We sell end-of-line equipment through dealers, and their customers keep asking for the same thing. Small food and parts packers still stack cartons by hand, and the people doing it get hurt or leave. I want a palletizing cobot that stands on its own control cabinet between two pallets and works without a fence. It should lift 20 kg cartons, typically 365 × 280 × 280 mm, at 8 a minute, and fill pallets up to 1,200 mm square to 1,700 mm above the floor. The infeed conveyor may slope up to 15° in any direction, and the cartons have to land level and turned either way.

The gap between the pallets is 650 mm, and we get 1,400 mm of length. Dealers bring it on a 500 kg tail lift with 80 kg of packing, so it can weigh 420 kg. They move it with a small forklift whose forks are 100 × 40 mm and can be pushed together. They can drill a floor if they must. On site there is one 230 V, 16 A socket, of which we may use 3 kW, and air at 6 bar. The halls are dusty and get wiped down, so IP54. Other tools must fit, so the tool face is ISO 9409-1-50-4-M6.

If the power fails, a held carton may sink 10 mm at most, and it must be possible to free a trapped person without mains. Leave 25 mm for a finger between the arm and anything on the roof. We'll build about 200 a year, and each may cost us 24,000 euros to make. Dealers aren't robot specialists, so a worn joint has to be something they can swap.

---

**The far corner of the pallet sets the arm**

With a 650 mm gap, the far edge of a 1,200 mm pallet lies 1,525 mm from the station's middle. With the pallet centred on the arm, the farthest carton centre is 1,385 mm out and 418 mm along, a radius of 1,447 mm. The gripper sits 40 mm off the tool axis, so I design for 1,487 mm.

The shoulder axis is 1,287 mm above the floor. The suction cups hang 319 mm below the first wrist axis, and the tool axis stands 115 mm ahead of it. To carry a carton's top 100 mm above the 1,700 mm stack there, shoulder and wrist must be 1,597 mm apart. An upper arm of 900 mm and a forearm of 790 mm give 1,690 mm.

**Six joints on a fixed column**

A lifting column would allow a shorter arm, but it adds a driven axis and mass. The fixed one already takes the cups to about 1,960 mm at the far corner. A four-axis arm with parallel rods keeps the carton level for free, but cannot follow a conveyor that slopes sideways. Six joints can.

The arm stands on a 160 mm square steel tube with 8 mm walls, bolted to the plinth, so the cabinet's 2 mm sheet carries none of its load. With 802 N m on top, the tube's end tilts 802,000 × 908 / (210,000 × 18.8 million) = 0.0002 rad, about 0.3 mm at the tool.

**Weight alone will not hold it down**

Measured to the outer edge of the feet, 370 kg rights the station with 370 × 9.81 × 0.289 = 1,050 N m. A loaded arm at rest takes about 720 N m of that, by estimate. The shoulder brake can pass 7 × 160 = 1,120 N m when it closes on a moving arm.

More ballast, up to 420 kg, would just cover that, but not the base's twist. With friction of 0.3 and feet 0.6 m from the middle, it holds 0.3 × 420 × 9.81 × 0.6 = 740 N m, against a peak of 1,140. So the levelling feet are hollow, and an M12 floor anchor goes through each. The 15 mm deck and two steel bars still keep the weight low.

**One joint design in three sizes**

Every joint holds a cartridge of output bearing, strain wave gear, frameless motor, spring brake and two encoders, with a drive board behind it. A planetary gear of the same ratio needs several stages, with sun gears where the cables should pass. The strain wave gear leaves a clear bore of 25, 21 or 14 mm. The large size serves base and shoulder, the medium the elbow, the small all three wrists. That keeps part variety and cost down.

| Axis | Weight asks | Rated | Peak |
|---|---|---|---|
| Shoulder | 802 N m | 805 | 1,140 |
| Elbow | 367 N m | 405 | 550 |
| Wrist 1, tilted 15° | about 70 N m | 90 | 160 |

The demands are estimates; at the shoulder, the carton alone makes 20 × 9.81 × 1.805 = 354 N m. Ratings are motor torque × ratio × 0.8, rounded down to the next 5 N m; for the shoulder, 6.3 × 160 × 0.8 = 806 N m. The base carries no weight moment. With some 130 kg m² at full stretch, and the rotor's own inertia left out, it reaches 120°/s in 130 × 2.09 / 805 = 0.34 s. Wrists 2 and 3 have the same drive as wrist 1, but wrist 3 is held to 110 N m for the tool flange's screws.

Each output flange plugs into the neighbouring link and is drawn tight by eight radial screws. At the large joints they hold 8 × 14 kN × 0.15 × 0.08 m = 1,340 N m by friction, above the gear's peak. A dowel gives the zero, so a dealer can change a joint whole; the elbow comes with its forearm tube, which is bonded in.

**Castings, tubes and sheet for 200 a year**

The T-shaped housings are sand cast in A356-T6: seven castings from four designs. Dies would have at most 600 wrist housings a year to pay for them. Barrel walls are 6 mm, or 4 mm at the wrist, and only seats, faces, holes and slots are machined. In the shoulder housing an 8 mm blend eases the corner that carries the arm's moment.

Between the castings run drawn 6061 tubes, 110 × 5 and 80 × 5 mm, bonded and screwed in a jig. Clear of its screw holes, the upper one sees 802,000 / 41,400 = 19 MPa. One-piece cast links would be long cored castings for no gain. The seven caps are moulded ABS with 1.5° of draft; their shape and 1,400 a year justify moulds. Plinth and cabinet are laser-cut plate, sawn stock and folded sheet, which need no dies. Their edges and the manifold's are broken by 0.3 mm, as they get wiped by hand; the model draws them sharp.

**Cables inside, air to the tool**

Hoses outside the arm would catch on cartons. Power, data, control and a 6 mm air tube therefore run through the joints' hollow shafts. Each electric line is gripped once behind the shaft and has slack before the next board. The air tube slides in the grips, and a rotary elbow spares it the last joint's twist. Four connectors that cannot be crossed and an air fitting sit under a cover behind the foot.

**Stopping, and freeing someone**

Two stop lines each cut torque and close the brakes by themselves. Without mains, the joint's cap comes off, and a 6 mm bar turns a wheel on the rotor against the closed brake. The wrists have this wheel too, though it makes each 10 mm longer: without it, whoever they pin would have to force a brake of 1.2 × 120 = 144 N m. One turn at the shoulder moves the tool 2π × 1,600 / 160 = 63 mm, and it stays where it is left.

**Holding cardboard**

Twelve 50 mm cups cover 23,600 mm². At only 0.3 bar of vacuum they pull about 700 N, against 196 N of carton. They screw into a milled aluminium manifold with the ejector on its lid, so no hose runs between them. Swung at 120°/s on a radius of 1,487 mm, the carton needs 1.487 × 2.09² = 6.5 m/s² inward and 1.487 × 2.09 / 0.34 = 9.1 m/s² along its path, together 11.2. With friction of 0.5 and twofold safety, that asks 2 × 20 × (9.81 + 11.2 / 0.5) = 1,290 N. Below 0.55 bar the controller therefore swings it more slowly, at 0.3 bar with no more than (700 / 40 − 9.81) × 0.5 = 3.8 m/s², and below that it lets the carton stand.

**Building and service**

Gear head and motor are joined on the bench, slid into the housing as one unit and run in. The links are then joined from the shoulder outward. The column goes on the plinth, the cabinet down over it, then the wired mounting plate through the door. Arm plate, foot, arm and gripper follow. On site the feet are levelled and anchored through the deck. The door faces a pallet, which must be moved away for service.

**Check against the brief**

- 20 kg payload: not shown yet. The elbow's 367 of 405 N m leaves 9%, on an estimate, so the demands must be worked out from weighed pieces. In the worst full-stretch pose the shoulder may need about 831 N m, 3% over its rating but within its peak; to be tested. The pallets never ask for that pose, so the controller must bar it to a loaded arm.
- Pallets and 1,700 mm stack: met in reach, with cups to 1,960 mm at the far corner. The far row of the top layer must go on first, as the upper arm passes low over the near one.
- 15° slope, either heading: met. Wrists 1 and 2 turn ±180°, wrist 3 ±360°, and the tilt asks about 70 of 90 N m.
- 8 cartons a minute: to be tested. Two quarter turns take at least 2.2 s of the 7.5 s.
- No fence: missed as specified. Contact forces must be measured. At 120°/s the stretched arm and its carton strike with 0.5 × 130 × 2.09² = 284 J, and a body bears a few, so scanners that stop them in time must be included. The safety relay can take them, but the stopping distance has to be measured first, and then their number and places worked out, as full pallets block their view.
- Space: met at the floor, 580 × 1,248 mm over the front screws, but missed higher up. With the arm toward the conveyor, the shoulder's cap reaches 129 + 250 = 379 mm to one side, and a stack there begins at 325 mm. They collide once that stack is higher than about 1,190 mm. As the base turns, the cap's rounded edge swings out to √(351² + 68²) + 28 = 386 mm. A gap of 830 mm would clear that by 29 mm and is still within reach, with shoulder and wrist 1,672 mm apart. May the pallets stand that far apart? Until then, that stack must end at 1,160 mm, to pass under the cap by as much.
- Mass: not shown yet. 370 kg is specified, but a sum of the pieces comes nearer 395 kg, 6% under the 420 and without scanners, so the first one gets weighed. If it is over, the ballast bars must shrink.
- Forks: met, with 112 × 68 mm openings. Their centres are only 170 mm apart, so it is carried slowly with the arm folded.
- 230 V, 3 kW: to be tested. The controller shares power among the axes, as the motors together exceed it. The drive supply alone can give 3,000 W, so a lower limit, less losses and the 24 V side, has to be set.
- 6 bar air: met at the inlet, with a filter regulator for 10 bar. Whether 3.5 bar reach the ejector through the arm's 4 mm bore is still to be calculated.
- IP54: to be tested.
- Tool face: met in screws, 31.5 mm pilot, dowel and the standard's 63 mm outside. A face of 72 mm would leave more metal round the screws, but a tool that centres on the outside would not fit.
- Sinking: about 4 mm by estimate until the brakes hold; to be tested. The ejector's suction valve is open without current, so that the vacuum stays on as long as there is air; one that closes would drop the carton. If the compressor stops too, it falls once the air runs out, so a reservoir must be sized and added.
- Freeing without mains: met at all six joints, with wheel and bar. The shoulder asks most, 7 + 802 / (160 × 0.8) = 13 N m, which takes a hardened bar; the model lacks it, so one must be added.
- Finger gap: as drawn, 106 − 80 = 26 mm under the shoulder, at the roof handle. That leaves 1 mm for the welded column and cabinet, so each gap must be measured, and the arm plate shimmed if it is short. The controller keeps the other links at least 25 mm away.
- Joint swap: to be tested with a dealer, as the harness must be unthreaded.
- 24,000 euros: not costed, which must be done before release. Three joint sizes, sand castings, stock tubes and folded sheet serve it.

Known weak spots: the harness's life in twist is untested, and the boards' copper at peak current is an estimate. There are no hard stops, so travel relies on the controller, whose limits must be safety-rated, or stops added. Some dowels between gear and motor casing will need hand fitting. The model is still laid out for a 650 mm gap, and it lacks the scanners.

design.py (build123d, millimetres) builds the pieces and their assembly, and ends with product, the parts list, where each made piece names the folder of its shop programs. Its other words: bodies: what moves as one, the first standing still; joins: how the copies of a body hold; joints: a tree, each at 0 in the pose drawn; stops: copies that meet at the end of a range; couples: gears, screws, belts and cables; cables: drawn only; order: each copy with the way it comes from, and how far; show: about six seconds of the product at work; stands: false if it is held, hung or bolted down; mounted: what a wall, door or bench holds; yearly: how many are made in a year; spec: the ratings, loads, sizes and flows of such a product; drives: what moves each axis; tools: tool points with their payload. Part 1 of 4:

FILE: design.py
"""Six-axis palletizing cobot, 20 kg, on a control cabinet and a ballasted plinth."""
import math
from collections import defaultdict, namedtuple
from dataclasses import dataclass
from functools import cache

from build123d import *


# ---------------------------------------------------------------- arm
UPPER_ARM, FOREARM = 900, 790
BASE_X = -340
BASE_TURN, UPPER_RISE, FOREARM_RISE = 4, 123, 211
GAP = 1                                                       # between the links of a joint
SLANT = 15                                                    # of the caps' rims
CAP_DRAFT, WELL_DRAFT = 1.5, 0.6
FOAM, FOAM_SET = 3, 2                                         # the caps' gaskets, free and squeezed
LUG_ANGLES, LUG_DROP, GATE_MARK = (60, 180, 300), 5, 0.1
RING_COUNT = 8                                                # screws in each boss, each hub and each socket
KEY_AT, STACK_PIN_AT = 0, 180                                 # the dowel that clocks a socket, and those of a joint's stack
PIN_REAM, SLOT_PLAY, PIN_LAND = 0.02, 0.03, 2.5               # that dowel's hole is reamed under, its slot milled over, and it lies so far in
PLAY, BOND, SLIDE, TIGHT, SEAL_GRIP = 0.06, 0.06, 0.02, 0.04, 0.2    # on diameters: socket, glue line, bearing seat, press fit, shaft seal
RACE_FIT, RING_FIT, PIN_FIT = 0.01, 0.02, 0.01                # tight, on diameters: a bearing's race (k5), an encoder's ring, a dowel (m6)
GRIP_SQUEEZE, PORT_SQUEEZE, PLUG_SQUEEZE = 0.8, 0.7, 0.9      # on the rubber rim of a cable grip, of the foot's seal, and of the thicker plugs
FIT, LOOSE, PILOT = 0.02, 0.2, 2                              # play of the pilots that centre a reducer (H6/h5), of the rims that don't, a pilot's depth
BAND, SINK = 1, 0.5                                           # a joint's rubber band, and screw heads below it
LIP_REACH, LIP_TIP, LIP_EDGE, LIP_SQUEEZE = 1, 0.9, 0.4, 0.3  # the band's lip, which runs on the next housing's face
CORD_DEPTH, CORD_WIDTH = 0.76, 1.35                           # an O-ring's groove, in cords: squeezed 24%, filled 77%
CLIP_ROOM, CLIP_PLAY = 2, 0.1                                 # for the circlip ahead of the front rotor bearing, and in its groove
WHEEL_T, WHEEL_HOLE, WHEEL_HOLES = 9, (6, 10), 12             # the wheel by which a joint is wound with a tommy bar
WINDOW_ANGLES, WINDOW_SLOT = (169, 180, 191), 18              # the bar's way through the carrier, on the side where the rim is low
EFFICIENCY = 0.8                                              # of a strain wave reducer at its rated load
ROTOR_BEARING, TUBE_BEARING, SEAL_WIDTH, FLEX_WALL = 7, 4, 4, 0.5
WAVE_ROOM = 1.2                                               # for the rotor bearings' preload washer
THROAT_BLEND = 8                                              # where the shoulder casting's throat meets the sleeve round its gear
FUNNEL, LEDGE_CHAMFER, LINER, LINER_FIT = 10, 5, 0.5, 0.1     # the harness's way into a flange and round a ledge, and the cable tube's lining
GRIP_T, GRIP_LEDGE, GRIP_GAP, AIR_SLIP = 5, 1, 1, 0.2         # its rubber grip: the ledge under it, the gap to the tube, the air tube's play in it
MOTOR_SCREWS, BRAKE_SCREW = (0, 120, 240), (3, 12)
RING_T, READER_T, CARRIER_T = 2.5, 1.5, 4                     # encoder rings, their reader, and the floor that carries it
BOARD, SPACER, PAD_FREE, SPACER_ANGLES = 2, 2.5, 3, (30, 150, 270)    # a drive board over its gap pad
PHASE_SLOT, LEAD_SLOT, BRIDGE_AT = 60, 300, 105               # ways for the phases and for the brake's and reader's leads, and the bridge, degrees
UPPER_TUBE, UPPER_WALL, FORE_TUBE, FORE_WALL = 110, 5, 80, 5
TUBE_PLAY, TUBE_NOSE, TUBE_SCREW, TUBE_SCREW_IN = 0.8, 7, 5, 9    # drawn tube to EN 754-7, within 0.35; set true in a jig on gap-filling epoxy
FOOT_D, FOOT_H, FOOT_RIM, FOOT_BORE = 240, 80, 36, 150
FOOT_CIRCLE, FOOT_BOLT, FOOT_SEAT, FOOT_DOWEL = 212, 12, 23, 8
FOOT_PORT, FOOT_PORT_Z = 25, 18                               # cable entry
CONE_LENGTH, CONE_FLOOR = 58, -8
ADAPTER_LENGTH, ADAPTER_FLOOR = 80, 35
TOOL_LENGTH, TOOL_FACE, TOOL_BORE = 68, 63, 22
TOOL_CIRCLE, TOOL_SCREW, TOOL_PILOT, TOOL_PILOT_DEPTH, TOOL_DOWEL = 50, 6, 31.5, 6, 6    # ISO 9409-1-50-4-M6
TOOL_PORT_Z, TOOL_SOCKET_AT, TOOL_AIR_AT = 28, 150, 225       # the tool's socket
ROTARY_D, ROTARY_TOP, ROTARY_OUT, ROTARY_PIN = 11, 14, (16, 33), 8    # rotary air elbow in the tool flange: collet, outlet (radius, z), pin
TOOL_CABLE, AIR_TUBE, AIR_HOSE = 3.5, 6, 10
SOCKET_THREAD, POWER_THREAD, AIR_THREAD = 16, 20, 13.16       # M16 x 1.5 of an M12 panel socket, M20 x 1.5, G1/4
PLUS, MINUS, DATA, CONTROL, AIR = "#c0281e rubber", "#202020 rubber", "#e2e4e0 rubber", "#d0d2d4 rubber", "#f0f2f4 plastic"    # the harness's five lines
LANES = {AIR: 180, DATA: 266, PLUS: 330, MINUS: 30, CONTROL: 92}    # where each lies in a bore, across from where it goes, degrees


@dataclass(frozen=True)
class Shell:
    """A T-shaped casting and its cap: z runs from the output face to the cap, x along the branch."""
    name: str
    barrel: float
    neck: float
    taper: tuple          # from and to, along z
    wall: float
    seat: tuple           # front bore: diameter, depth
    ledge: tuple          # behind it: bore, thickness
    branch_at: float
    branch: tuple         # outline (x, radius, edge radius)
    blend: float
    throat: float         # cored bore of the branch
    socket: tuple         # diameter, depth
    rim: float
    top: float
    crown: float          # edge radius of the cap
    cap_wall: float
    cap_screw: int

    reach = property(lambda s: s.branch[-1][0])
    floor = property(lambda s: s.reach - s.socket[1])
    lug = property(lambda s: HEAD[s.cap_screw] + 1 + 1.3 * s.cap_wall)
    lug_circle = property(lambda s: s.barrel - 2 * s.wall - s.lug - 2.6)

    def rim_at(self, x):
        return self.rim + x * math.tan(math.radians(SLANT))

    def lugs(self):
        return [(x, y, self.rim_at(x) - LUG_DROP) for x, y in on_circle(self.lug_circle, LUG_ANGLES)]


@dataclass(frozen=True)
class Board:
    """One size of drive board."""
    amps: int             # peak, in each phase
    outside: float
    hole: float
    circle: float         # of its screws
    notch: tuple          # for the leads: circle of the round ends, width
    bridge: tuple         # radius of the motor terminals, their pitch
    pad: tuple            # gap pad under the bridge: radius of its middle, length, width
    sockets: tuple        # name, radius, angle

    def socket(self, name):
        return next(on_circle(2 * radius, [angle])[0] for key, radius, angle in self.sockets if key == name)


@dataclass(frozen=True)
class Drive:
    """One size of joint, in its housing's coordinates."""
    name: str
    gear_size: int
    ratio: int
    gear_peak: int        # N m
    motor_nm: float
    per_amp: float        # N m for each peak ampere, of a winding that reaches the axis's speed on 48 V
    watts: int
    brake_nm: float       # times the ratio: under the gear's peak, and 1.4 times what the weight asks
    gear: float           # outside of output bearing and circular spline
    ring_circle: float
    ring_count: int
    ring_screw: tuple     # thread, length, depth of the head's seat
    stack_pin: tuple
    pilot: float          # on which bearing, spacer, spline and casing centre
    cord: float           # of the O-rings between them
    race: tuple           # output bearing: roller circle, width
    hub_circle: float
    hub_screw: tuple      # thread, length, depth in the bearing
    cup: tuple            # flexspline: outside, length, width of the teeth
    boss: tuple           # its boss: outside, bore, thickness, depth in the bearing
    boss_circle: float
    boss_screw: tuple
    casing: float
    flange: float         # of the casing
    stator: tuple         # outside, bore, iron length, end turns
    shaft: float
    bearing: tuple        # name, outside
    wave: tuple           # wave spring behind it: strip, free height
    clip: tuple           # circlip ahead of it: thickness, width, depth of the groove
    wheel: float          # winding wheel
    brake: tuple          # outside, thickness
    carrier_screw: tuple
    tube: tuple           # outside, bore
    tube_seal: float
    tube_bearing: tuple   # name, bore, outside
    plug: tuple           # output flange: diameter, thickness
    plug_screw: tuple     # thread, length, distance from the socket's mouth
    plug_pin: tuple
    collar: tuple         # the next link under its band: diameter, width
    board: Board
    lead: float           # each phase's wire
    slot: float           # the leads' way through bearing plate and carrier
    core: float           # each 48 V wire through the shaft
    grams: tuple          # output bearing, gear set, motor, brake

    rated = property(lambda j: 5 * math.floor(j.motor_nm * j.ratio * EFFICIENCY / 5))
    peak = property(lambda j: min(j.gear_peak, math.floor(j.board.amps * j.per_amp * j.ratio * EFFICIENCY)))
    ring_screws = property(lambda j: on_circle(j.ring_circle, spaced(j.ring_count, 180 / j.ring_count)))
    ring_pin = property(lambda j: on_circle(j.ring_circle, [STACK_PIN_AT]))
    hub_screws = property(lambda j: on_circle(j.hub_circle, spaced(RING_COUNT)))
    boss_screws = property(lambda j: on_circle(j.boss_circle, spaced(RING_COUNT, 22.5)))
    brake_screws = property(lambda j: on_circle(j.brake[0] - 7, MOTOR_SCREWS))
    carrier_circle = property(lambda j: round((j.casing + j.stator[0]) / 2))
    carrier_screws = property(lambda j: on_circle(j.carrier_circle, MOTOR_SCREWS))
    board_screws = property(lambda j: on_circle(j.board.circle, SPACER_ANGLES))
    pin_in = property(lambda j: j.plug_pin[0] / 2 + PIN_LAND)
    key_slot = property(lambda j: (j.plug_pin[0] + SLOT_PLAY, j.plug_pin[0] + PIN_LAND + 1))
    o_ring = property(lambda j: j.pilot + 2 * j.cord)
    lined = property(lambda j: j.tube[1] - 2 * LINER)
    bundle = property(lambda j: j.lined - 0.5)
    grip = property(lambda j: j.tube_bearing[2] + 2 * GRIP_LEDGE)
    hub = property(lambda j: j.shaft - 2)
    skirt = property(lambda j: j.carrier_circle - 2 * j.carrier_screw[0] - 2)
    reader = property(lambda j: j.shaft + 26)
    lead_radius = property(lambda j: (j.brake[0] + j.lead + 1) / 2)
    slot_circle = property(lambda j: 2 * j.lead_radius + 5)
    z_plug = property(lambda j: -GAP - j.plug[1])
    z_boss = property(lambda j: 1 + j.race[1])
    z_cup = property(lambda j: j.z_boss - j.boss[3])
    z_end = property(lambda j: j.z_cup + j.cup[1])
    z_wave = property(lambda j: j.z_end - j.cup[2])
    z_spline = property(lambda j: j.z_wave - PILOT)
    z_shaft = property(lambda j: j.z_wave - 3)
    z_inner_seal = property(lambda j: j.z_shaft - 1 - SEAL_WIDTH)
    z_casing = property(lambda j: j.z_end + 1 + PILOT)
    z_nose = property(lambda j: j.z_casing - CLIP_ROOM - SEAL_WIDTH - 1)
    z_ledge = property(lambda j: j.z_casing + j.flange)
    z_iron = property(lambda j: j.z_casing + ROTOR_BEARING + 1 + j.stator[3])
    z_turns = property(lambda j: j.z_iron + j.stator[2] + j.stator[3])
    z_plate = property(lambda j: j.z_turns + 3.5)
    z_carrier = property(lambda j: j.z_plate + 2.5)
    z_brake = property(lambda j: j.z_carrier + 1.5)
    z_rear = property(lambda j: j.z_brake - ROTOR_BEARING - 3)
    z_back = property(lambda j: j.z_brake + j.brake[1])
    z_wheel = property(lambda j: j.z_back + (1 + WHEEL_T) * bool(j.wheel))
    z_rings = property(lambda j: j.z_wheel + 0.5)
    z_reader = property(lambda j: j.z_rings + RING_T + 0.5)
    z_tail = property(lambda j: j.z_reader + READER_T + 1)
    z_grip = property(lambda j: j.z_tail + TUBE_BEARING + GRIP_GAP)
    z_floor = property(lambda j: j.z_reader + CARRIER_T)
    z_board = property(lambda j: j.z_floor + SPACER)
    z_ring_screw = property(lambda j: 1 + j.ring_screw[2])
    z_hub_screw = property(lambda j: 1 + j.hub_screw[2] - j.hub_screw[1])
    z_brake_screw = property(lambda j: j.z_turns + 2 + BRAKE_SCREW[1])
    z_carrier_screw = property(lambda j: j.z_plate + j.carrier_screw[1] - 2 * j.carrier_screw[0])


HEAD = {3: 5.5, 4: 7, 5: 8.5, 6: 10, 8: 13, 10: 16, 12: 18}                       # ISO 4762
CLEAR = {3: 3.4, 4: 4.5, 5: 5.5, 6: 6.6, 8: 9, 10: 11, 12: 13.5}
COUNTER = {3: 6.5, 4: 8, 5: 10, 6: 11, 8: 15, 10: 18, 12: 20}
PITCH = {3: 0.5, 4: 0.7, 5: 0.8, 6: 1, 8: 1.25, 10: 1.5, 12: 1.75}
FINE = {SOCKET_THREAD: 1.5, POWER_THREAD: 1.5, AIR_THREAD: 1.337, 24: 2}
PITCH |= FINE
KEY = {3: 2.5, 4: 3, 5: 4, 6: 5, 8: 6, 10: 8, 12: 10}

LARGE_BOARD = Board(75, 124, 43, 102, (92, 18), (37, 13.5), (38, 30, 34), (
    ("plus", 30, 164), ("minus", 30, 196), ("plus 40 A", 52, 12), ("plus 20 A", 52, -1), ("control in", 54, 222), ("control out", 54, 247),
    ("data in", 54, 321), ("data out", 54, 339), ("brake", 42, 281), ("reader", 29, 290)))
SMALL_BOARD = Board(16, 90, 28, 64, (63, 11), (25, 10.5), (24, 18, 26), (
    ("plus", 21, 173), ("minus", 21, 209), ("control in", 38.5, 214), ("control out", 38.5, 245),
    ("data in", 19.5, 42), ("data out", 39.5, 42), ("brake", 39, 319), ("reader", 40, 281)))
BOARD_FLAT = 37.5                                             # the harness passes the small board here

# Cups and bosses have the catalogue sizes of full-length component sets. The heads of the boss screws stay on the rigid boss, off the diaphragm.
LARGE = Drive("Large", 45, 160, 1140, 6.3, 0.12, 2000, 7, 164, 147, 12, (8, 90, 12), (6, 14), 127, 1.5, (118, 22), 96, (10, 30, 16),
              (114, 57, 19), (72, 36, 4.5, 2), 54, (12, 20), 132, 7, (115, 72, 52, 7), 45, ("6809", 58), (0.7, 2), (1.5, 2.3, 0.6), 80, (96, 20), (4, 35),
              (32, 26), 42, ("6706", 30, 37), (160, 24), (8, 20, 13), (10, 20), (174, 23), LARGE_BOARD, 4.5, 18, 6, (2700, 3100, 2300, 650))
MEDIUM = Drive("Medium", 40, 160, 550, 3.2, 0.12, 1000, 3.4, 142, 128, 12, (6, 80, 9), (6, 14), 111, 1.5, (100, 18), 82, (8, 25, 14),
               (102, 51, 17), (64, 32, 4, 2), 47, (10, 16), 116, 6, (100, 68, 30, 6), 35, ("6807", 47), (0.5, 2), (1.5, 2.3, 0.55), 70, (80, 17), (4, 30),
               (26, 22), 34, ("6705", 25, 32), (136, 18), (6, 16, 9), (8, 16), (148, 17), LARGE_BOARD, 3, 14, 4.8, (1650, 1900, 1200, 400))
SMALL = Drive("Small", 25, 120, 160, 0.96, 0.105, 300, 1.2, 88, 80, 16, (3, 55, 4.5), (3, 10), 70, 1, (62, 13), 50, (5, 16, 9),
              (63, 34, 10), (40, 20, 3, 1.5), 30, (6, 12), 72, 4, (60, 40, 22, 4), 25, ("6805", 37), (0.4, 1.7), (1.2, 1.5, 0.5), 50, (54, 13), (3, 35),
              (18, 15), 24, ("6703", 17, 23), (86, 11), (4, 12, 6.5), (5, 10), (94, 12), SMALL_BOARD, 2, 10, 2.8, (420, 460, 290, 130))

SHOULDER = Shell("Shoulder", 196, 176, (8, 62), 6, (LARGE.gear, LARGE.z_ledge), (LARGE.casing + 1, 16), 95,
                 ((128, 88),), 6, 154, LARGE.plug, 175, 250, 28, 3, 4)
ELBOW = Shell("Elbow", 150, 150, (20, 30), 6, MEDIUM.plug, (126, 8), 104,
              ((88, 64, 8), (96, 68, 5), (106, 68, 4), (110, 62, 2), (130, 62)), 8, 104, (UPPER_TUBE + TUBE_PLAY, 50), 165, 230, 20, 3, 4)
FORE = Shell("Forearm", 165, 156, (3, 24), 6, (MEDIUM.gear, MEDIUM.z_ledge), (MEDIUM.casing + 1, 15), 75,
             ((92, 55, 25), (114, 47, 25), (135, 47)), 14, 74, (FORE_TUBE + TUBE_PLAY, 45), 130, 195, 30, 3, 4)
WRIST = Shell("Wrist", 104, 97, (3, 34), 4, (SMALL.gear, SMALL.z_ledge), (SMALL.casing + 1, 8), 49,
              ((65, 48),), 3, 80, SMALL.plug, 89, 156, 20, 2, 3)

# ---------------------------------------------------------------- gripper
GRIP_X, GRIP_Y, GRIP_H, GRIP_FLOOR, GRIP_WALL, GRIP_CORNER = 230, 320, 26, 7, 12, 10
GRIP_OFFSET, LID, LID_SCREW = -40, 6, 5
GASKET, GASKET_SET = 1, 0.85                                  # under the lid, free and squeezed
CUP_PITCH, CUP_D, CUP_H, CUP_THREAD = 88, 50, 38, AIR_THREAD
CHANNEL, CHANNEL_DEPTH = 16, 8                                # links the vacuum chambers
STEM_FLANGE, STEM_FLANGE_T, POST, POST_WALL, STEM_H = 90, 8, 34, 4, 122
STEM_NECK, NECK_SPIGOT = 20, 3                                # the flange's neck keeps the post's weld away from the screws' seats
POST_LENGTH = STEM_H - STEM_NECK
KEY_WAY, KEY_LAND = 7, 5                                      # holes for a straight key through lid and manifold, and the gasket's land round them
WEB_T, WEB_TOP, WEB_FOOT = 6, 85, 140
EJECTOR_X, EJECTOR_H, VACUUM_PORT = 90, 26, 10
SENSOR_SCREWS, SENSOR_REACH, UNIT_FOOT = 26, 12, 3            # drop sensor
CARTON, CARTON_WALL = (280, 365, 280), 4
TAPE_W, TAPE_T, TAPE_DOWN = 60, 0.2, 45

# ---------------------------------------------------------------- plinth
CLEARANCE, PLINTH_H, DECK_T, SKIRT_T = 8, 130, 15, 6
PLINTH_FRONT, PLINTH_HALF, PLINTH_SHOULDER, PLINTH_REAR, PLINTH_REAR_HALF = 580, 290, -580, -660, 178
DECK = CLEARANCE + PLINTH_H
SKIRT_H = PLINTH_H - DECK_T
FORK_W, FORK_H, FORK_WALL, FORK_Y = 120, 80, 4, 85
BALLAST_W, BALLAST_H, BALLAST_L, BALLAST_Z, FEET_X = 50, 30, 1140, 40, 545
# The station's weight rights it by 1040 N m about the feet of one side, and 20 kg at full reach over a pallet take 720 of that. At rated speed, and
# when the brakes close on a moving arm, the rest is not enough: an M12 screw through each foot holds it down to an anchor in the floor, with up to 2 kN.
FOOT_THREAD, FOOT_TOP, ANCHOR_BORE, KEY_HOLE = 24, 90, 13.5, 30    # hollow levelling feet, and the way through the deck for key, washer and screw
ANCHOR_SCREW, ANCHOR_SEAT = (12, 110), FOOT_TOP + 2.5         # on its washer
FEET_Y = PLINTH_HALF - SKIRT_T - BALLAST_W / 2
GUIDE_W, GUIDE_H, GUIDE_T, GUIDE_Y, GUIDE_HOLES = 92, 110, 5, 205, (58, 36)
INLET_D, INLET_Z, INLET_X = 20.4, 77, 440
DECK_EARTH_X, MAINS_CABLE = 380, 9

# ---------------------------------------------------------------- cabinet
SHEET, BEND, LIP, SOLE, SEAM, CORNER_GAP = 2, 4, 20, 32, 0.1, 0.4
FRONT, REAR, HALF, HEIGHT, BROW, SLOPE = 555, -650, 175, 945, 753, 25    # heights from the deck
CREST = FRONT - (HEIGHT - BROW) / math.tan(math.radians(SLOPE))
ROOF = DECK + HEIGHT
PANEL_REAR, PANEL_FRONT, PANEL_GAP, PANEL_SCREW_Z, PANEL_SCREW_IN = -431, -201, 1, 801, 8
STRIP_W, STRIP_T, STRIP_END, PARTITION_X = 30, 5, 12, -183
PANEL_PINS, PIN_D, PIN_L, PIN_OUT = (-70, 70), 6, 14, 5       # under each service panel
PARTITION_GAP, SEAL_SQUEEZE, SEAL_LIP = 8, 1.2, 4
SOLE_IN, SOLE_SCREWS, BACK_SCREWS = 22, (-100, 180, 460), (-100, 100)
FLANGE_W, FLANGE_T, FLANGE_SCREWS_X, FLANGE_SCREWS_Y = 25, 3, (195, 540), 140    # round the console's foot
DOOR_REAR, DOOR_FRONT, DOOR_SILL, DOOR_HEAD, DOOR_CUT, DOOR_GAP = -109, 535, 34, 913, 159, 4
HINGE_Z, HINGE_W, HINGE_H, HINGE_T, HINGE_HOLES = (474, 799), 32, 60, 7, (22, 36)
LATCH_X, LATCH_Z, LATCH_W, LATCH_H, LATCH_AXIS, LATCH_SCREWS, LATCH_HOLE = 496, 410, 28, 124, 40, (-50, 10), 20
CLINCH_HOLE, STUD_COLLAR = 6.4, 0.8                           # self-clinching nut and weld stud M5
KEEPER_W, KEEPER_H, KEEPER_DEPTH, CAM_T, CAM_SQUARE = 8, 40, 24, 5, 8
KEEPER_RAMP = (15, 3)
SCREEN_W, SCREEN_H, SCREEN_UP, SCREEN_RIM = 296, 244, 287, 16
BUTTON_HOLE, BUTTON_UP, BUTTON_Y, STOP_UP, STOP_Y = 22.3, 138, (-70, -12, 46, 104), 90, 115    # IEC 60947-5-1 holes
ISOLATOR_Z, FAN_Z, FAN, FAN_HOLE, FAN_SCREWS = 659, 192, 148, 125, 136
OUTLET_AT = (-20, 830)
# The shoulder sweeps 106 over the roof; all that stands under it leaves the 25 that ISO 13854 asks for a finger.
LAMP_X, LAMP_Y, LOOP_X, LOOP_SPAN, LOOP_H, LOOP_ROD = 15, 105, -92, 42, 80, 9
READER_X, READER_Y, READER_SCREWS = 40, -55, 50
GLANDS, GLAND_HOLE, ROOF_PLUG_AT = ((76, -110), (113, -110), (62, 105), (96, 105)), 16.3, (-431, -141)
AIR_Z, AIR_SCREWS, AIR_OUTLET = 200, 50, (-10, 0, 72)
MOUNT_X, MOUNT_Z, MOUNT_W, MOUNT_H, MOUNT_T, MOUNT_IN, STANDOFF = 190, 392, 560, 660, 3, 15, 16
RAIL_Y, RAIL_L, RAIL_SCREWS = (270, 110), 500, (-235, 235)    # EN 60715 top-hat rail

# ---------------------------------------------------------------- column
COLUMN, COLUMN_WALL, COLUMN_PLATE, COLUMN_HEAD, COLUMN_BASE = 160, 8, 20, 200, (260, 270)
COLUMN_BOLTS, HEAD_CIRCLE, GUSSET = ((108, 55), (55, 112)), 120, (48, 160, 10)
PLATE_T, PLATE_HALF, PLATE_CUT, PLATE_TAIL, PLATE_LIFT = 25, 128, 38, -236, 3
COVER_L, COVER_W, COVER_H, COVER_SCREWS, COVER_SCREW_Z = 114, 220, 74, (-28, 28), 11
RISER_X, RISER_WINDOW, ROOF_FOAM = -198, (56, 150, 10), 4.5    # the harness's window in the roof, and the free gasket round it
CONNECTOR_ARC, CONNECTOR_ANGLES = 88, {DATA: 220, MINUS: 200, PLUS: 180, CONTROL: 160, AIR: 140}    # about the foot's port
POWER_PLUG, SIGNAL_PLUG, UNION_H = (22, 24, 26), (15, 20, 22), 14    # angled plugs: diameter, height and reach of the outlet
POWER_NOSE, SIGNAL_NOSE, CODING_KEY = (16, 14), (12, 9), 2    # their sockets: diameter and height, and the keys' width
CODING = {PLUS: (0, 180), MINUS: (0, 120), CONTROL: (0, 180), DATA: (0, 90)}    # the keys' angles: no plug enters another's socket
HOSE_UNION_H, UNION_THREAD = 22, 10
COLUMN_L = HEIGHT + PLATE_LIFT - 2 * COLUMN_PLATE
MOUNT = ROOF + PLATE_LIFT + PLATE_T
COVER_X = PLATE_TAIL - SHEET - 1 + COVER_L / 2


# ================================================================ features
Bore = namedtuple("Bore", "at along d depth kind counter sink", defaults=("plain", None, None))
UP, DOWN = (0, 0, 1), (0, 0, -1)
LOW = (Align.CENTER, Align.CENTER, Align.MIN)
HIGH = (Align.CENTER, Align.CENTER, Align.MAX)


def on_circle(d, angles):
    return [(d / 2 * math.cos(math.radians(a)), d / 2 * math.sin(math.radians(a))) for a in angles]


def lane(bore, kind):
    return on_circle((0.47 if kind == AIR else 0.66) * bore, [LANES[kind]])[0]


def lines(j):
    """The diameters of the lines that pass through a joint's shaft."""
    return {PLUS: j.core, MINUS: j.core, DATA: 4, CONTROL: 4, AIR: AIR_TUBE}


def spaced(count, start=0.0):
    return [start + 360 * k / count for k in range(count)]


def corners(w, h, x=0, y=0):
    return [(x + sx * w / 2, y + sy * h / 2) for sx in (-1, 1) for sy in (-1, 1)]


def segments(points):
    """A closed outline as lines (a, b) and arcs (a, b, centre). A third number at a corner is a radius, or a chamfer if negative."""
    ends = []
    for k, point in enumerate(points):
        p, size = Vector(point[:2]), point[2] if len(point) > 2 else 0
        u = (Vector(points[k - 1][:2]) - p).normalized()
        v = (Vector(points[(k + 1) % len(points)][:2]) - p).normalized()
        half = math.radians(u.get_angle(v)) / 2
        back = size / math.tan(half) if size > 0 else -size
        ends.append((p + u * back, p + v * back, p + (u + v).normalized() * (size / math.sin(half)) if size > 0 else None))
    out = []
    for k, (a, b, centre) in enumerate(ends):
        if centre is not None:
            out.append((a, b, centre))
        elif (b - a).length > 1e-6:
            out.append((a, b))
        if ((following := ends[(k + 1) % len(ends)][0]) - b).length > 1e-6:
            out.append((b, following))
    return out


def sketch(points, plane=Plane.XY):
    with BuildSketch(plane) as face:
        with BuildLine():
            for a, b, *centre in segments(points):
                if centre:
                    c = centre[0]
                    ThreePointArc(a, c + (a + b - c * 2).normalized() * (a - c).length, b)
                else:
                    Line(a, b)
        make_face()
    return face.sketch


def turn(profile, mode=Mode.ADD):
    """Revolves (radius, z) about z."""
    revolve(sketch(profile, Plane.XZ), Axis.Z, mode=mode)


def raise_up(points, height, plane=Plane.XY, mode=Mode.ADD):
    extrude(sketch(points, plane), height, dir=plane.z_dir, mode=mode)


def ring(bore, outside, z0, z1, chamfer=0.0):
    return [(bore / 2, z0, -chamfer), (outside / 2, z0, -chamfer), (outside / 2, z1, -chamfer), (bore / 2, z1, -chamfer)]


def rectangle(w, h, radius=0.0, x=0.0, y=0.0):
    return [(x - w / 2, y - h / 2, radius), (x + w / 2, y - h / 2, radius), (x + w / 2, y + h / 2, radius), (x - w / 2, y + h / 2, radius)]


def swung(x, y, angle):
    return tuple(Vector(x, y).rotate(Axis.Z, angle))[:2]


def notch(circle, angle, width, reach):
    """A slot that is open to the rim and ends round a point of that circle."""
    near, half = circle / 2 - width / 2, width / 2
    return [(*swung(x, y, angle), r) for x, y, r in ((near, -half, half), (reach, -half, 0), (reach, half, 0), (near, half, half))]


def drill(holes):
    """Plain ("pocket": blind), reamed, tapped ("tap": through, "blind"), counterbored and countersunk holes."""
    alike = defaultdict(list)
    for hole in holes:
        alike[hole[2:]].append(Plane(hole.at, z_dir=hole.along))
    for (d, depth, kind, counter, sink), places in alike.items():
        with Locations(*places):
            Cylinder(d / 2, depth, align=LOW, mode=Mode.SUBTRACT)
            if kind == "blind":
                Cylinder(core_drill(d) / 2, depth + 3 * PITCH[d], align=LOW, mode=Mode.SUBTRACT)
            if counter:
                Cylinder(counter[0] / 2, counter[1], align=LOW, mode=Mode.SUBTRACT)
            if sink:
                Cone(sink / 2, d / 4, sink / 2 - d / 4, align=LOW, mode=Mode.SUBTRACT)


def core_drill(d):
    return round(d - PITCH[d] + 0.001, 1)


def straight(points, z, along, *sizes, **more):
    return [Bore((x, y, z), along, *sizes, **more) for x, y in points]


def radial(plane, d, z, angles, *sizes, **more):
    """Holes toward the z axis of a plane, starting on diameter d."""
    return [Bore(tuple(plane.from_local_coords((x, y, z))), tuple((plane.x_dir * -x + plane.y_dir * -y).normalized()), *sizes, **more)
            for x, y in on_circle(d, angles)]


def sunk(d):
    """Countersink for an ISO 10642 head that lies SINK below a round face."""
    return 2.24 * d + 2 * SINK


def inset(outline, by):
    """Moves each edge of an anticlockwise outline inward by its own amount."""
    points, out = [Vector(p[:2]) for p in outline], []
    for k, p in enumerate(points):
        u, v = (p - points[k - 1]).normalized(), (points[(k + 1) % len(points)] - p).normalized()
        cross = u.X * v.Y - u.Y * v.X
        out.append(tuple(p + (v * by[k - 1] - u * by[k]) / cross)[:2])
    return out


def fold(outline, legs):
    """A sheet on z = 0 with an upright flange on each edge that has a leg; outline and legs are outside sizes."""
    outer = BEND + SHEET
    flat = [Vector(p) for p in inset(outline, [outer if leg else 0 for leg in legs])]
    ways = [(flat[(k + 1) % len(flat)] - p).normalized() for k, p in enumerate(flat)]
    raise_up([tuple(p)[:2] for p in flat], SHEET)
    for k, leg in enumerate(legs):
        if leg:
            after = (k + 1) % len(flat)
            length = (flat[after] - flat[k]).length
            across = Plane(flat[k], x_dir=(-ways[k].Y, ways[k].X, 0), z_dir=ways[k])
            raise_up([(0, 0), (0, SHEET), (-BEND, SHEET, BEND), (-BEND, outer), (-outer, outer), (-outer, 0, outer)], length, across)
            start, end = (BEND * math.tan(math.radians(ways[k].get_angle(ways[n])) / 2) - CORNER_GAP if legs[n] else 0 for n in (k - 1, after))
            raise_up([(-BEND, outer), (-BEND, leg), (-outer, leg), (-outer, outer)], length + start + end, across.offset(-start))


# ================================================================ arm: castings and caps
def branch_plane(s):
    """z along the branch, x along the barrel."""
    return Plane((0, 0, s.branch_at), x_dir=UP, z_dir=(1, 0, 0))


def rim_plane(s, lift=0.0):
    a = math.radians(SLANT)
    return Plane((0, 0, s.rim), x_dir=(math.cos(a), 0, math.sin(a)), z_dir=(-math.sin(a), 0, math.cos(a))).offset(lift)


@cache
def shell_skin(s, beyond=12):
    """The outside of a casting, running on past its three machined faces."""
    bend = [] if s.neck == s.barrel else [(s.neck / 2, s.taper[0], 20), (s.barrel / 2, s.taper[1], 60 if s.taper[1] > 30 else 20)]
    with BuildPart() as skin:
        turn([(0, -beyond), (s.neck / 2, -beyond), *bend, (s.barrel / 2, s.top), (0, s.top)])
        outline = [(0, 0), (0, s.branch[0][1]), *s.branch[:-1], (s.reach + beyond, s.branch[-1][1]), (s.reach + beyond, 0)]
        revolve(sketch(outline, Plane((0, 0, s.branch_at), x_dir=(1, 0, 0), z_dir=(0, -1, 0))), Axis((0, 0, s.branch_at), (1, 0, 0)))
        fillet([e for e in skin.edges() if e.geom_type == GeomType.BSPLINE], s.blend)
    return skin.part


@cache
def shell_room(s, stock=0.0, beyond=12):
    """The cored room, with the three lugs for the cap; stock is left on the bores."""
    (seat, depth), (ledge, thick), inside = s.seat, s.ledge, s.barrel / 2 - s.wall
    front, bore = seat / 2 - stock, ledge / 2 - stock * (s is not ELBOW)
    with BuildPart() as room:
        with Locations(branch_plane(s)):
            Cylinder(s.throat / 2, s.reach + beyond, align=LOW)
        if s is SHOULDER:                                                # this corner carries the whole arm's moment
            Cylinder(seat / 2 + s.wall, s.top, align=LOW, mode=Mode.SUBTRACT)
            fillet(room.edges().filter_by(GeomType.BSPLINE), THROAT_BLEND)
        else:
            turn([(0, 0), (seat / 2 + s.wall, 0), (seat / 2 + s.wall, depth + thick, -LEDGE_CHAMFER * (s is WRIST)), (0, depth + thick)], Mode.SUBTRACT)
        turn([(0, -beyond), (front, -beyond), (front, depth - stock), (bore, depth - stock), (bore, depth + thick),
              (inside, depth + thick, 3), (inside, s.top), (0, s.top)])
        for angle, (x, y, z) in zip(LUG_ANGLES, s.lugs()):
            plane = Plane((x, y, z), x_dir=(x, y, 0), z_dir=DOWN)
            raise_up([(-s.lug / 2, -s.lug / 2, s.lug / 2), (s.lug, -s.lug / 2), (s.lug, s.lug / 2), (-s.lug / 2, s.lug / 2, s.lug / 2)],
                     4 * s.cap_screw + 2, plane, Mode.SUBTRACT)
    return room.part


# A socket's bore centres the plug, its floor sets the depth, and one dowel in a slot that is open to the mouth clocks it; the play of the screws' threads
# takes up the jigs' 0.1. The eight screws draw the thin collar onto the plug with 14, 8 and 3.3 kN each (M8, M6, M4, class 10.9), so that friction of
# 0.15 alone carries 1340, 650 and 170 N m; their cones bear in shear besides.
def collar_holes(j, plane, mouth, way=-1):
    """The countersunk screws of the socket that takes a drive's output flange. way leads into it."""
    (d, _, inside), wall = j.plug_screw, (j.collar[0] - j.plug[0]) / 2 + 1
    return radial(plane, j.collar[0], mouth + way * inside, spaced(RING_COUNT, 22.5), CLEAR[d], wall, sink=sunk(d))


def collar_notch(j, mouth, way=-1):
    """Its slot for the plug's dowel."""
    width, depth = j.key_slot
    return (j.plug[0] - width - 2, KEY_AT, width, *sorted((mouth, mouth + way * depth)))


def cut_notches(notches, plane=Plane.XY):
    for circle, angle, width, z0, z1 in notches:
        raise_up(notch(circle, angle, width, circle), z1 - z0, plane.offset(z0), Mode.SUBTRACT)


def plug_holes(j, mouth):
    """Tapped holes and the dowel's seat in the flange or spigot that goes into it."""
    (d, length, inside), wall = j.plug_screw, (j.collar[0] - j.plug[0]) / 2
    return (radial(Plane.XY, j.plug[0], mouth - inside, spaced(RING_COUNT, 22.5), d, length - wall + 2.5, "blind")
            + radial(Plane.XY, j.plug[0], mouth - j.pin_in, [KEY_AT], j.plug_pin[0] - PIN_REAM, j.plug_pin[1] - wall + 1.5, "ream"))


def nose_holes(tube, plane, z):
    return radial(plane, tube + 2 * TUBE_NOSE, z - TUBE_SCREW_IN, spaced(4, 45), CLEAR[TUBE_SCREW], TUBE_NOSE + 1, sink=sunk(TUBE_SCREW))


DRIVE_IN = {SHOULDER: LARGE, FORE: MEDIUM, WRIST: SMALL}
TUBE_IN = {ELBOW: UPPER_TUBE, FORE: FORE_TUBE}


def shell_holes(s):
    holes = [Bore(p, DOWN, s.cap_screw, 2.5 * s.cap_screw, "blind") for p in s.lugs()]
    if j := DRIVE_IN.get(s):
        holes += straight(j.ring_screws, j.z_ledge, UP, j.ring_screw[0], s.ledge[1] + 0.5, "tap")
        holes += straight(j.ring_pin, j.z_ledge, UP, j.stack_pin[0] + 0.1, 7, "pocket")
    else:
        holes += collar_holes(MEDIUM, Plane.XY, 0, 1)
    if s in TUBE_IN:
        return holes + nose_holes(TUBE_IN[s], branch_plane(s), s.reach)
    return holes + collar_holes(j, branch_plane(s), s.reach)


def housing(s):
    with BuildPart() as part:
        add(shell_skin(s))
        add(shell_room(s), mode=Mode.SUBTRACT)
        split(bisect_by=Plane.XY, keep=Keep.TOP)
        split(bisect_by=Plane.YZ.offset(s.reach), keep=Keep.BOTTOM)
        split(bisect_by=rim_plane(s), keep=Keep.BOTTOM)
        turn([(0, 0), (s.seat[0] / 2 + 0.5, 0), (s.seat[0] / 2 - 0.5, 1), (0, 1)], Mode.SUBTRACT)       # lead-in
        with Locations(branch_plane(s).offset(s.reach)):
            Cylinder(s.socket[0] / 2, s.socket[1], align=HIGH, mode=Mode.SUBTRACT)
            Cone(s.socket[0] / 2 - 0.5, s.socket[0] / 2 + 0.5, 1, align=HIGH, mode=Mode.SUBTRACT)
        if s is ELBOW:                                                                                   # step for the band
            turn(ring(MEDIUM.collar[0], s.barrel + 10, 0, MEDIUM.collar[1]), Mode.SUBTRACT)
            cut_notches([collar_notch(MEDIUM, 0, 1)])
        if s not in TUBE_IN:
            d, width = DRIVE_IN[s].collar
            with BuildSketch(branch_plane(s).offset(s.reach)) as step:
                Circle(d / 2 + 12)
                Circle(d / 2, mode=Mode.SUBTRACT)
            extrude(step.sketch, -width, mode=Mode.SUBTRACT)
            cut_notches([collar_notch(DRIVE_IN[s], s.reach)], branch_plane(s))
        drill(shell_holes(s))
    return part.part


def cap_profile(s, wall=0.0):
    lean, low = math.tan(math.radians(CAP_DRAFT)), s.rim - s.barrel / 4
    radius = lambda z: s.barrel / 2 - wall - (z - s.rim) * lean
    top, disc = s.top - wall, s.barrel / 2 - s.crown - 6
    return [(0, low), (radius(low), low), (radius(top), top, s.crown - wall), (disc + 1.5, top), (disc, top - 1), (0, top - 1)]


def cap_wells(s, wall=0.0):
    """The three screw wells: their hollows, or with a wall their outsides; the deepest leaves room for the gate's mark."""
    lean, floor = math.tan(math.radians(WELL_DRAFT)), s.cap_wall
    with BuildPart() as wells:
        for x, y, z in s.lugs():
            low, height = (s.lug / 2, s.top - z) if wall else (HEAD[s.cap_screw] / 2 + 0.5, s.top - z)
            with Locations((x, y, z + (GATE_MARK * (x < 0) if wall else floor))):
                Cone(low, low + height * lean, height, align=LOW)
            if not wall:
                with Locations((x, y, z)):
                    Cylinder(CLEAR[s.cap_screw] / 2, floor, align=LOW)
    return wells.part


def cap_solid(s, wall=0.0):
    with BuildPart() as solid:
        turn(cap_profile(s, wall))
    return solid.part


def cap(s):
    with BuildPart() as part:
        turn(cap_profile(s))
        turn(cap_profile(s, s.cap_wall), Mode.SUBTRACT)
        split(bisect_by=rim_plane(s, FOAM_SET), keep=Keep.TOP)
        add(cap_wells(s, s.cap_wall) & cap_solid(s, s.cap_wall / 2))
        add(cap_wells(s), mode=Mode.SUBTRACT)
    return part.part


def cap_gasket(s):
    with BuildPart() as part:
        with BuildSketch():
            for radius, mode in ((s.barrel / 2 - 0.3, Mode.ADD), (s.barrel / 2 - s.wall + 0.3, Mode.SUBTRACT)):
                SlotOverall(2 * radius / math.cos(math.radians(SLANT)), 2 * radius, mode=mode)
        extrude(amount=FOAM)
    return part.part


def band_profile(j):
    """An endless rubber band over a socket's screws and slot. Its lip, drawn free, closes the joint's gap."""
    bore, width = (j.collar[0] + BOND) / 2, j.collar[1]
    tip, top = bore - LIP_REACH, width + GAP + LIP_SQUEEZE
    return [(bore, 0), (bore + BAND, 0), (bore + BAND, width + LIP_EDGE), (tip + LIP_TIP, top), (tip, top), (tip, top - LIP_EDGE), (bore, width)]


def band(j): return turned(band_profile(j))


# ================================================================ arm: turned pieces
def turned(profile, holes=(), notches=()):
    with BuildPart() as part:
        turn(profile)
        cut_notches(notches)
        drill(holes)
    return part.part


def flange_profile(j):
    rim, pilot, bore, land, nose = (j.plug[0] - PLAY) / 2, (j.boss[0] - FIT) / 2, j.lined / 2, j.race[0] / 2 - 1.5, PILOT + 0.5
    return [(bore, j.z_plug, -FUNNEL), (rim, j.z_plug, -1), (rim, -GAP, -0.5), (land, -GAP), (land, 1, -0.3), (pilot, 1), (pilot, nose, -0.3), (bore, nose, -0.2)]


def flange_holes(j):
    d = j.hub_screw[0]
    return straight(j.hub_screws, j.z_plug, UP, CLEAR[d], 1 - j.z_plug, counter=(COUNTER[d], j.z_hub_screw - j.z_plug)) + plug_holes(j, -GAP)


def gear_spacer_profile(j):  # centres the circular spline on the output bearing
    rim, pilot, bore, nose = (j.gear - LOOSE) / 2, (j.pilot - FIT) / 2, j.pilot / 2 - 2, PILOT - 0.5
    return [(bore, j.z_boss - nose, -0.3), (pilot, j.z_boss - nose, -0.3), (pilot, j.z_boss), (rim, j.z_boss, -0.5), (rim, j.z_spline, -0.5),
            (pilot, j.z_spline), (pilot, j.z_spline + nose, -0.3), (bore, j.z_spline + nose, -0.3)]


def gear_spacer_holes(j):
    depth = j.z_spline - j.z_boss
    return straight(j.ring_screws, j.z_spline, DOWN, CLEAR[j.ring_screw[0]], depth) + straight(j.ring_pin, j.z_spline, DOWN, j.stack_pin[0], depth, "ream")


def cable_tube_profile(j):  # hardened, as a lip seal runs on it
    bore, outside, front, back = j.tube[1] / 2, j.tube[0] / 2, (j.tube_bearing[1] - BOND) / 2, (j.tube_bearing[1] + RACE_FIT) / 2
    start, end = 1 + PILOT + 0.5, j.z_tail + TUBE_BEARING
    return [(bore, start, -0.4), (front, start, -0.3), (front, j.z_cup), (outside, j.z_cup), (outside, j.z_rings, -0.3), (back, j.z_rings),
            (back, end, -0.3), (bore, end, -0.4)]


def casing_profile(j):  # its spigot centres the wave generator in the circular spline
    rim, outside, stator, pilot = (j.gear - LOOSE) / 2, j.casing / 2, (j.stator[0] + BOND) / 2, (j.pilot - FIT) / 2
    seal, seat, wall, face = (j.shaft + 7) / 2, (j.bearing[1] + SLIDE) / 2, j.z_casing + ROTOR_BEARING, j.z_casing - PILOT
    return [(seal, j.z_nose, -0.4), (seal + 2.5, j.z_nose, -0.3), (seal + 2.5, face), (pilot, face, -0.3), (pilot, j.z_casing), (rim, j.z_casing, -0.5),
            (rim, j.z_ledge, -0.6), (outside, j.z_ledge), (outside, j.z_plate, -0.5), (stator, j.z_plate, -0.5), (stator, j.z_iron), (stator - 2, j.z_iron),
            (stator - 2, wall), (seat, wall, -0.5), (seat, j.z_casing), (seal, j.z_casing)]


def casing_holes(j):
    d = j.carrier_screw[0]
    return (straight(j.ring_screws, j.z_ledge, DOWN, CLEAR[j.ring_screw[0]], j.flange) + straight(j.ring_pin, j.z_ledge, DOWN, j.stack_pin[0], j.flange, "ream")
            + straight(j.carrier_screws, j.z_plate, DOWN, d, 2 * d + 2, "blind"))


def shaft_profile(j):
    bore, seat, hub, middle = j.tube[0] / 2 + 0.5, (j.shaft + RACE_FIT) / 2, (j.hub + TIGHT) / 2, (j.shaft + 3) / 2
    wave, front, end = j.z_nose - 1, j.z_casing + ROTOR_BEARING, j.z_wheel - 0.5
    return [(bore, j.z_shaft), (hub, j.z_shaft, -0.4), (hub, wave), (seat, wave, -0.3), (seat, front), (middle, front), (middle, j.z_iron - 2),
            (middle + 1.5, j.z_iron - 2), (middle + 1.5, j.z_iron), (middle, j.z_iron), (middle, j.z_rear, -0.3), (seat, j.z_rear),
            (seat, j.z_brake, -0.3), (hub, j.z_brake), (hub, end - 4), (hub - 0.5, end - 4), (hub - 0.5, end, -0.3), (bore, end)]


def clip_groove(j):
    """Its floor's radius and its flanks. The circlip in it takes the wave generator's rearward thrust, 510 N at most, into the front bearing."""
    thickness, _, depth = j.clip
    return j.shaft / 2 - depth, j.z_casing - thickness, j.z_casing + CLIP_PLAY


def rotor_shaft(j):
    floor, z0, z1 = clip_groove(j)
    with BuildPart() as part:
        turn(shaft_profile(j))
        turn(ring(2 * floor, j.shaft + 1, z0, z1), Mode.SUBTRACT)
    return part.part


def wheel_profile(j):
    """Pressed on the rotor behind the brake's hub; the motor encoder's hub lies in its recess."""
    bore, sleeve, rim, floor = j.hub / 2, j.shaft / 2 + 4.5, j.wheel / 2, j.z_wheel - 5.5
    return [(bore, j.z_back - 5.5, -0.4), (sleeve, j.z_back - 5.5, -0.3), (sleeve, j.z_wheel - WHEEL_T), (rim, j.z_wheel - WHEEL_T, -0.4), (rim, j.z_wheel, -0.4),
            (sleeve + 0.5, j.z_wheel, -0.3), (sleeve + 0.5, floor), (bore, floor)]


def wheel_holes(j):
    (d, depth), room = WHEEL_HOLE, (j.wheel - j.shaft) / 2 - 7.5         # short of the recess
    return radial(Plane.XY, j.wheel, j.z_wheel - WHEEL_T / 2, spaced(WHEEL_HOLES), d, min(depth, room), "pocket")


def plate_profile(j):
    spigot, seat, floor = (j.stator[0] + BOND + TIGHT) / 2, (j.bearing[1] + SLIDE) / 2, j.z_rear + ROTOR_BEARING + WAVE_ROOM
    boss, face, pilot = j.bearing[1] / 2 + 2, j.z_turns + 1, (j.skirt - FIT) / 2
    return [(seat, j.z_rear, -0.5), (boss, j.z_rear, -0.3), (boss, face), (spigot, face, -0.4), (spigot, j.z_plate), (j.casing / 2, j.z_plate, -0.3),
            (j.casing / 2, j.z_carrier, -0.3), (pilot, j.z_carrier), (pilot, j.z_brake, -0.3), (seat - 3, j.z_brake, -0.3), (seat - 3, floor), (seat, floor)]


def plate_holes(j):
    return (straight(j.carrier_screws, j.z_carrier, DOWN, CLEAR[j.carrier_screw[0]], j.z_carrier - j.z_plate)
            + straight(j.brake_screws, j.z_brake, DOWN, BRAKE_SCREW[0], j.z_brake - j.z_turns - 1, "tap"))


def plate_notches(j):
    return [(j.slot_circle, PHASE_SLOT, j.slot, j.z_rear, j.z_brake)]


def carrier_profile(j):
    """A cup over brake and encoders: it seats the reader and the tube's bearing, and leads the board's heat to the housing."""
    skirt, outside, reader, seat, boss = j.skirt / 2, j.casing / 2, (j.reader + BOND) / 2, (j.tube_bearing[2] + SLIDE) / 2, j.board.hole / 2 - 0.5
    lip, end = j.tube_bearing[2] / 2 - 1, j.z_grip + GRIP_T
    return [(skirt, j.z_carrier, -0.3), (outside, j.z_carrier, -0.3), (outside, j.z_floor, -0.5), (boss, j.z_floor), (boss, end, -0.3), (j.grip / 2, end, -0.3),
            (j.grip / 2, j.z_grip), (seat, j.z_grip, -0.2), (seat, j.z_tail), (lip, j.z_tail), (lip, j.z_tail - 1), (reader, j.z_tail - 1),
            (reader, j.z_reader, -0.3), (skirt, j.z_reader)]

def carrier_holes(j):
    return (straight(j.carrier_screws, j.z_carrier_screw, DOWN, CLEAR[j.carrier_screw[0]], j.z_carrier_screw - j.z_carrier)
            + straight(j.board_screws, j.z_floor, DOWN, 3, 6, "blind"))


def carrier_notches(j):
    return ([(j.slot_circle, angle, j.slot, j.z_carrier, j.z_floor) for angle in (PHASE_SLOT, LEAD_SLOT)]
            + [(j.carrier_circle, angle, COUNTER[j.carrier_screw[0]], j.z_carrier_screw, j.z_floor) for angle in MOTOR_SCREWS])


def carrier_window(j):
    """Lets a tommy bar swing the winding wheel on by one hole."""
    return [(j.skirt - 4, angle, WINDOW_SLOT, j.z_carrier, j.z_wheel) for angle in WINDOW_ANGLES if j.wheel]


def board_carrier(j): return turned(carrier_profile(j), carrier_holes(j), carrier_notches(j) + carrier_window(j))


def foot_profile():
    (socket, depth), (collar, width), step = LARGE.plug, LARGE.collar, SHOULDER.neck / 2
    return [(FOOT_BORE / 2, 0, -1), (FOOT_D / 2, 0, -1), (FOOT_D / 2, FOOT_RIM, 3), (step, FOOT_RIM + 5, 16), (step, FOOT_H - width),
            (collar / 2, FOOT_H - width), (collar / 2, FOOT_H, -0.3), (socket / 2, FOOT_H, -0.5), (socket / 2, FOOT_H - depth), (FOOT_BORE / 2, FOOT_H - depth)]


FOOT_BOLTS, FOOT_DOWELS = on_circle(FOOT_CIRCLE, spaced(6, 30)), on_circle(FOOT_CIRCLE, (60, 240))


def foot_holes():
    top = FOOT_RIM + 12
    return (straight(FOOT_BOLTS, top, DOWN, CLEAR[FOOT_BOLT], top, counter=(COUNTER[FOOT_BOLT], top - FOOT_SEAT))
            + straight(FOOT_DOWELS, 0, UP, FOOT_DOWEL + 0.1, 14)
            + radial(Plane.XY, FOOT_D, FOOT_PORT_Z, [180], FOOT_PORT, (FOOT_D - FOOT_BORE) / 2 + 2)
            + collar_holes(LARGE, Plane.XY, FOOT_H))


def spigot(j, bore):
    """The end of an adapter that goes into a housing's branch."""
    rim, collar = (j.plug[0] - PLAY) / 2, j.collar[0] / 2
    return [(bore / 2, -j.plug[1], -1), (rim, -j.plug[1], -1), (rim, GAP), (collar + BAND, GAP)]


def tube_socket(tube, bore, floor, length):
    socket = (tube + TUBE_PLAY) / 2
    return [(tube / 2 + TUBE_NOSE, length, 2.5), (socket, length, -0.5), (socket, floor), (bore / 2, floor)]


def cone_profile():
    bore = UPPER_TUBE - 2 * UPPER_WALL
    return [*spigot(LARGE, bore), (SHOULDER.neck / 2, 14, 22), (UPPER_TUBE / 2 + TUBE_NOSE, 37, 8), *tube_socket(UPPER_TUBE, bore, CONE_FLOOR, CONE_LENGTH)]


def cone_holes():
    return plug_holes(LARGE, 0) + nose_holes(UPPER_TUBE, Plane.XY, CONE_LENGTH)


def adapter_profile():
    bore = 58
    return [*spigot(SMALL, bore), (SMALL.collar[0] / 2 + BAND, 45, 60), (FORE_TUBE / 2 + TUBE_NOSE, 60, 60), *tube_socket(FORE_TUBE, bore, ADAPTER_FLOOR, ADAPTER_LENGTH)]


def adapter_holes():
    return plug_holes(SMALL, 0) + nose_holes(FORE_TUBE, Plane.XY, ADAPTER_LENGTH)


def tool_flange_profile():
    (socket, depth), (collar, width), pilot = SMALL.plug, SMALL.collar, TOOL_LENGTH - TOOL_PILOT_DEPTH
    return [(socket / 2, 0, -0.5), (collar / 2, 0, -0.3), (collar / 2, width), (collar / 2 + BAND, width), (collar / 2 + BAND, 45, 6),
            (TOOL_FACE / 2, 59, 4), (TOOL_FACE / 2, TOOL_LENGTH, -0.5), (TOOL_PILOT / 2, TOOL_LENGTH, -0.5), (TOOL_PILOT / 2, pilot),
            (TOOL_BORE / 2, pilot), (TOOL_BORE / 2, 46), (socket / 2 - 3, 40, 5), (socket / 2 - 3, depth), (socket / 2, depth)]


TOOL_SCREWS, TOOL_PIN = on_circle(TOOL_CIRCLE, spaced(4, 45)), on_circle(TOOL_CIRCLE, [0])


def tool_ports():
    outside = SMALL.collar[0] + 2 * BAND
    return [radial(Plane.XY, outside, TOOL_PORT_Z, [angle], d, (outside - SMALL.plug[0]) / 2 + 4, "tap")[0]
            for angle, d in ((TOOL_SOCKET_AT, SOCKET_THREAD), (TOOL_AIR_AT, AIR_THREAD))]


def tool_flange_holes():
    return (straight(TOOL_SCREWS, TOOL_LENGTH, DOWN, TOOL_SCREW, 12, "blind") + straight(TOOL_PIN, TOOL_LENGTH, DOWN, TOOL_DOWEL, 8, "ream")
            + collar_holes(SMALL, Plane.XY, 0, 1) + tool_ports())


UPPER_TUBE_L = UPPER_ARM - SHOULDER.reach - CONE_FLOOR - ELBOW.floor
FORE_TUBE_L = FOREARM - FORE.floor - WRIST.reach - ADAPTER_FLOOR


def link_tube_holes(d, wall, length, first, last):
    """Tapped holes under both sockets, which are first and last deep."""
    return [hole for z in (first - TUBE_SCREW_IN, length - last + TUBE_SCREW_IN) for hole in radial(Plane.XY, d, z, spaced(4, 45), TUBE_SCREW, wall + 1, "tap")]


def upper_tube_holes():
    return link_tube_holes(UPPER_TUBE, UPPER_WALL, UPPER_TUBE_L, CONE_LENGTH - CONE_FLOOR, ELBOW.socket[1])


def fore_tube_holes():
    return link_tube_holes(FORE_TUBE, FORE_WALL, FORE_TUBE_L, FORE.socket[1], ADAPTER_LENGTH - ADAPTER_FLOOR)


def board_outline(b):
    """What is cut from a board's disc: the leads' notches, and on the small one room for the harness and for the cap's third well."""
    circle, width = b.notch
    cuts = [notch(circle, angle, width, b.outside) for angle in (PHASE_SLOT, LEAD_SLOT)]
    if b is SMALL_BOARD:
        cuts += [notch(WRIST.lug_circle, LUG_ANGLES[1], width, b.outside), rectangle(b.outside, b.outside, 0, BOARD_FLAT + b.outside / 2)]
    return cuts


def board(b):
    with BuildPart() as part:
        with BuildSketch():
            Circle(b.outside / 2)
            Circle(b.hole / 2, mode=Mode.SUBTRACT)
            with Locations(*on_circle(b.circle, SPACER_ANGLES)):
                Circle(1.6, mode=Mode.SUBTRACT)
        extrude(amount=BOARD)
        for cut in board_outline(b):
            raise_up(cut, BOARD, mode=Mode.SUBTRACT)
    return part.part


def make_foot(): return turned(foot_profile(), foot_holes(), [collar_notch(LARGE, FOOT_H)])
def make_shoulder_cone(): return turned(cone_profile(), cone_holes())
def make_wrist_adapter(): return turned(adapter_profile(), adapter_holes())
def make_tool_flange(): return turned(tool_flange_profile(), tool_flange_holes(), [collar_notch(SMALL, 0, 1)])
def make_upper_tube(): return turned(ring(UPPER_TUBE - 2 * UPPER_WALL, UPPER_TUBE, 0, UPPER_TUBE_L), upper_tube_holes())
def make_forearm_tube(): return turned(ring(FORE_TUBE - 2 * FORE_WALL, FORE_TUBE, 0, FORE_TUBE_L), fore_tube_holes())
def make_large_drive_board(): return board(LARGE_BOARD)
def make_small_drive_board(): return board(SMALL_BOARD)
def make_shoulder_housing(): return housing(SHOULDER)
def make_shoulder_cap(): return cap(SHOULDER)
def make_shoulder_gasket(): return cap_gasket(SHOULDER)
def make_elbow_housing(): return housing(ELBOW)
def make_elbow_cap(): return cap(ELBOW)
def make_elbow_gasket(): return cap_gasket(ELBOW)
def make_forearm_housing(): return housing(FORE)
def make_forearm_cap(): return cap(FORE)
def make_forearm_gasket(): return cap_gasket(FORE)
def make_wrist_housing(): return housing(WRIST)
def make_wrist_cap(): return cap(WRIST)
def make_wrist_gasket(): return cap_gasket(WRIST)
def make_large_output_flange(): return turned(flange_profile(LARGE), flange_holes(LARGE))
def make_large_cable_tube(): return turned(cable_tube_profile(LARGE))
def make_large_motor_casing(): return turned(casing_profile(LARGE), casing_holes(LARGE))
def make_large_rotor_shaft(): return rotor_shaft(LARGE)
def make_large_winding_wheel(): return turned(wheel_profile(LARGE), wheel_holes(LARGE))
def make_large_bearing_plate(): return turned(plate_profile(LARGE), plate_holes(LARGE), plate_notches(LARGE))
def make_large_gear_spacer(): return turned(gear_spacer_profile(LARGE), gear_spacer_holes(LARGE))
def make_large_board_carrier(): return board_carrier(LARGE)
def make_large_band(): return band(LARGE)
def make_medium_output_flange(): return turned(flange_profile(MEDIUM), flange_holes(MEDIUM))
def make_medium_cable_tube(): return turned(cable_tube_profile(MEDIUM))
def make_medium_motor_casing(): return turned(casing_profile(MEDIUM), casing_holes(MEDIUM))
def make_medium_rotor_shaft(): return rotor_shaft(MEDIUM)
def make_medium_winding_wheel(): return turned(wheel_profile(MEDIUM), wheel_holes(MEDIUM))
def make_medium_bearing_plate(): return turned(plate_profile(MEDIUM), plate_holes(MEDIUM), plate_notches(MEDIUM))
def make_medium_gear_spacer(): return turned(gear_spacer_profile(MEDIUM), gear_spacer_holes(MEDIUM))
def make_medium_board_carrier(): return board_carrier(MEDIUM)
def make_medium_band(): return band(MEDIUM)
def make_small_output_flange(): return turned(flange_profile(SMALL), flange_holes(SMALL))
def make_small_cable_tube(): return turned(cable_tube_profile(SMALL))
def make_small_motor_casing(): return turned(casing_profile(SMALL), casing_holes(SMALL))
def make_small_rotor_shaft(): return rotor_shaft(SMALL)
def make_small_winding_wheel(): return turned(wheel_profile(SMALL), wheel_holes(SMALL))
def make_small_bearing_plate(): return turned(plate_profile(SMALL), plate_holes(SMALL), plate_notches(SMALL))
def make_small_gear_spacer(): return turned(gear_spacer_profile(SMALL), gear_spacer_holes(SMALL))
def make_small_board_carrier(): return board_carrier(SMALL)
def make_small_band(): return band(SMALL)


# ================================================================ arm: bought parts, all
def hub_holes(j):
    return (straight(j.hub_screws, 1, UP, j.hub_screw[0], j.hub_screw[2] + 2.5, "tap")
            + straight(j.boss_screws, j.z_cup, DOWN, j.boss_screw[0], j.z_cup - 1 - PILOT, "tap"))


def pin_hole(j, z, along):
    return straight(j.ring_pin, z, along, j.stack_pin[0] + 0.1, 5)


def cord_groove(j, z, way):
    """An O-ring's groove in the face at z, between pilot and screws, from the inside outward."""
    inside, floor = j.o_ring / 2, z + way * CORD_DEPTH * j.cord
    return [(inside, z), (inside, floor), (inside + CORD_WIDTH * j.cord, floor), (inside + CORD_WIDTH * j.cord, z)]


def o_ring(j):
    """Drawn free; z = 0 is the face of its groove, which lies below."""
    with BuildPart() as part:
        with Locations((0, 0, (0.5 - CORD_DEPTH) * j.cord)):
            Torus((j.o_ring + j.cord) / 2, j.cord / 2)
    return part.part


def circlip(j):
    floor, z, _ = clip_groove(j)
    with BuildPart() as part:
        revolve(sketch(ring(2 * floor, 2 * (floor + j.clip[1]), z, j.z_casing), Plane.XZ), Axis.Z, 350)
    return part.part


def tube_liner(j):
    """Lies between the output flange's nose and the grip, and stands out past the steel's edge."""
    return turned(ring(j.lined, j.tube[1] + LINER_FIT, 1 + PILOT, j.z_grip - 0.3))
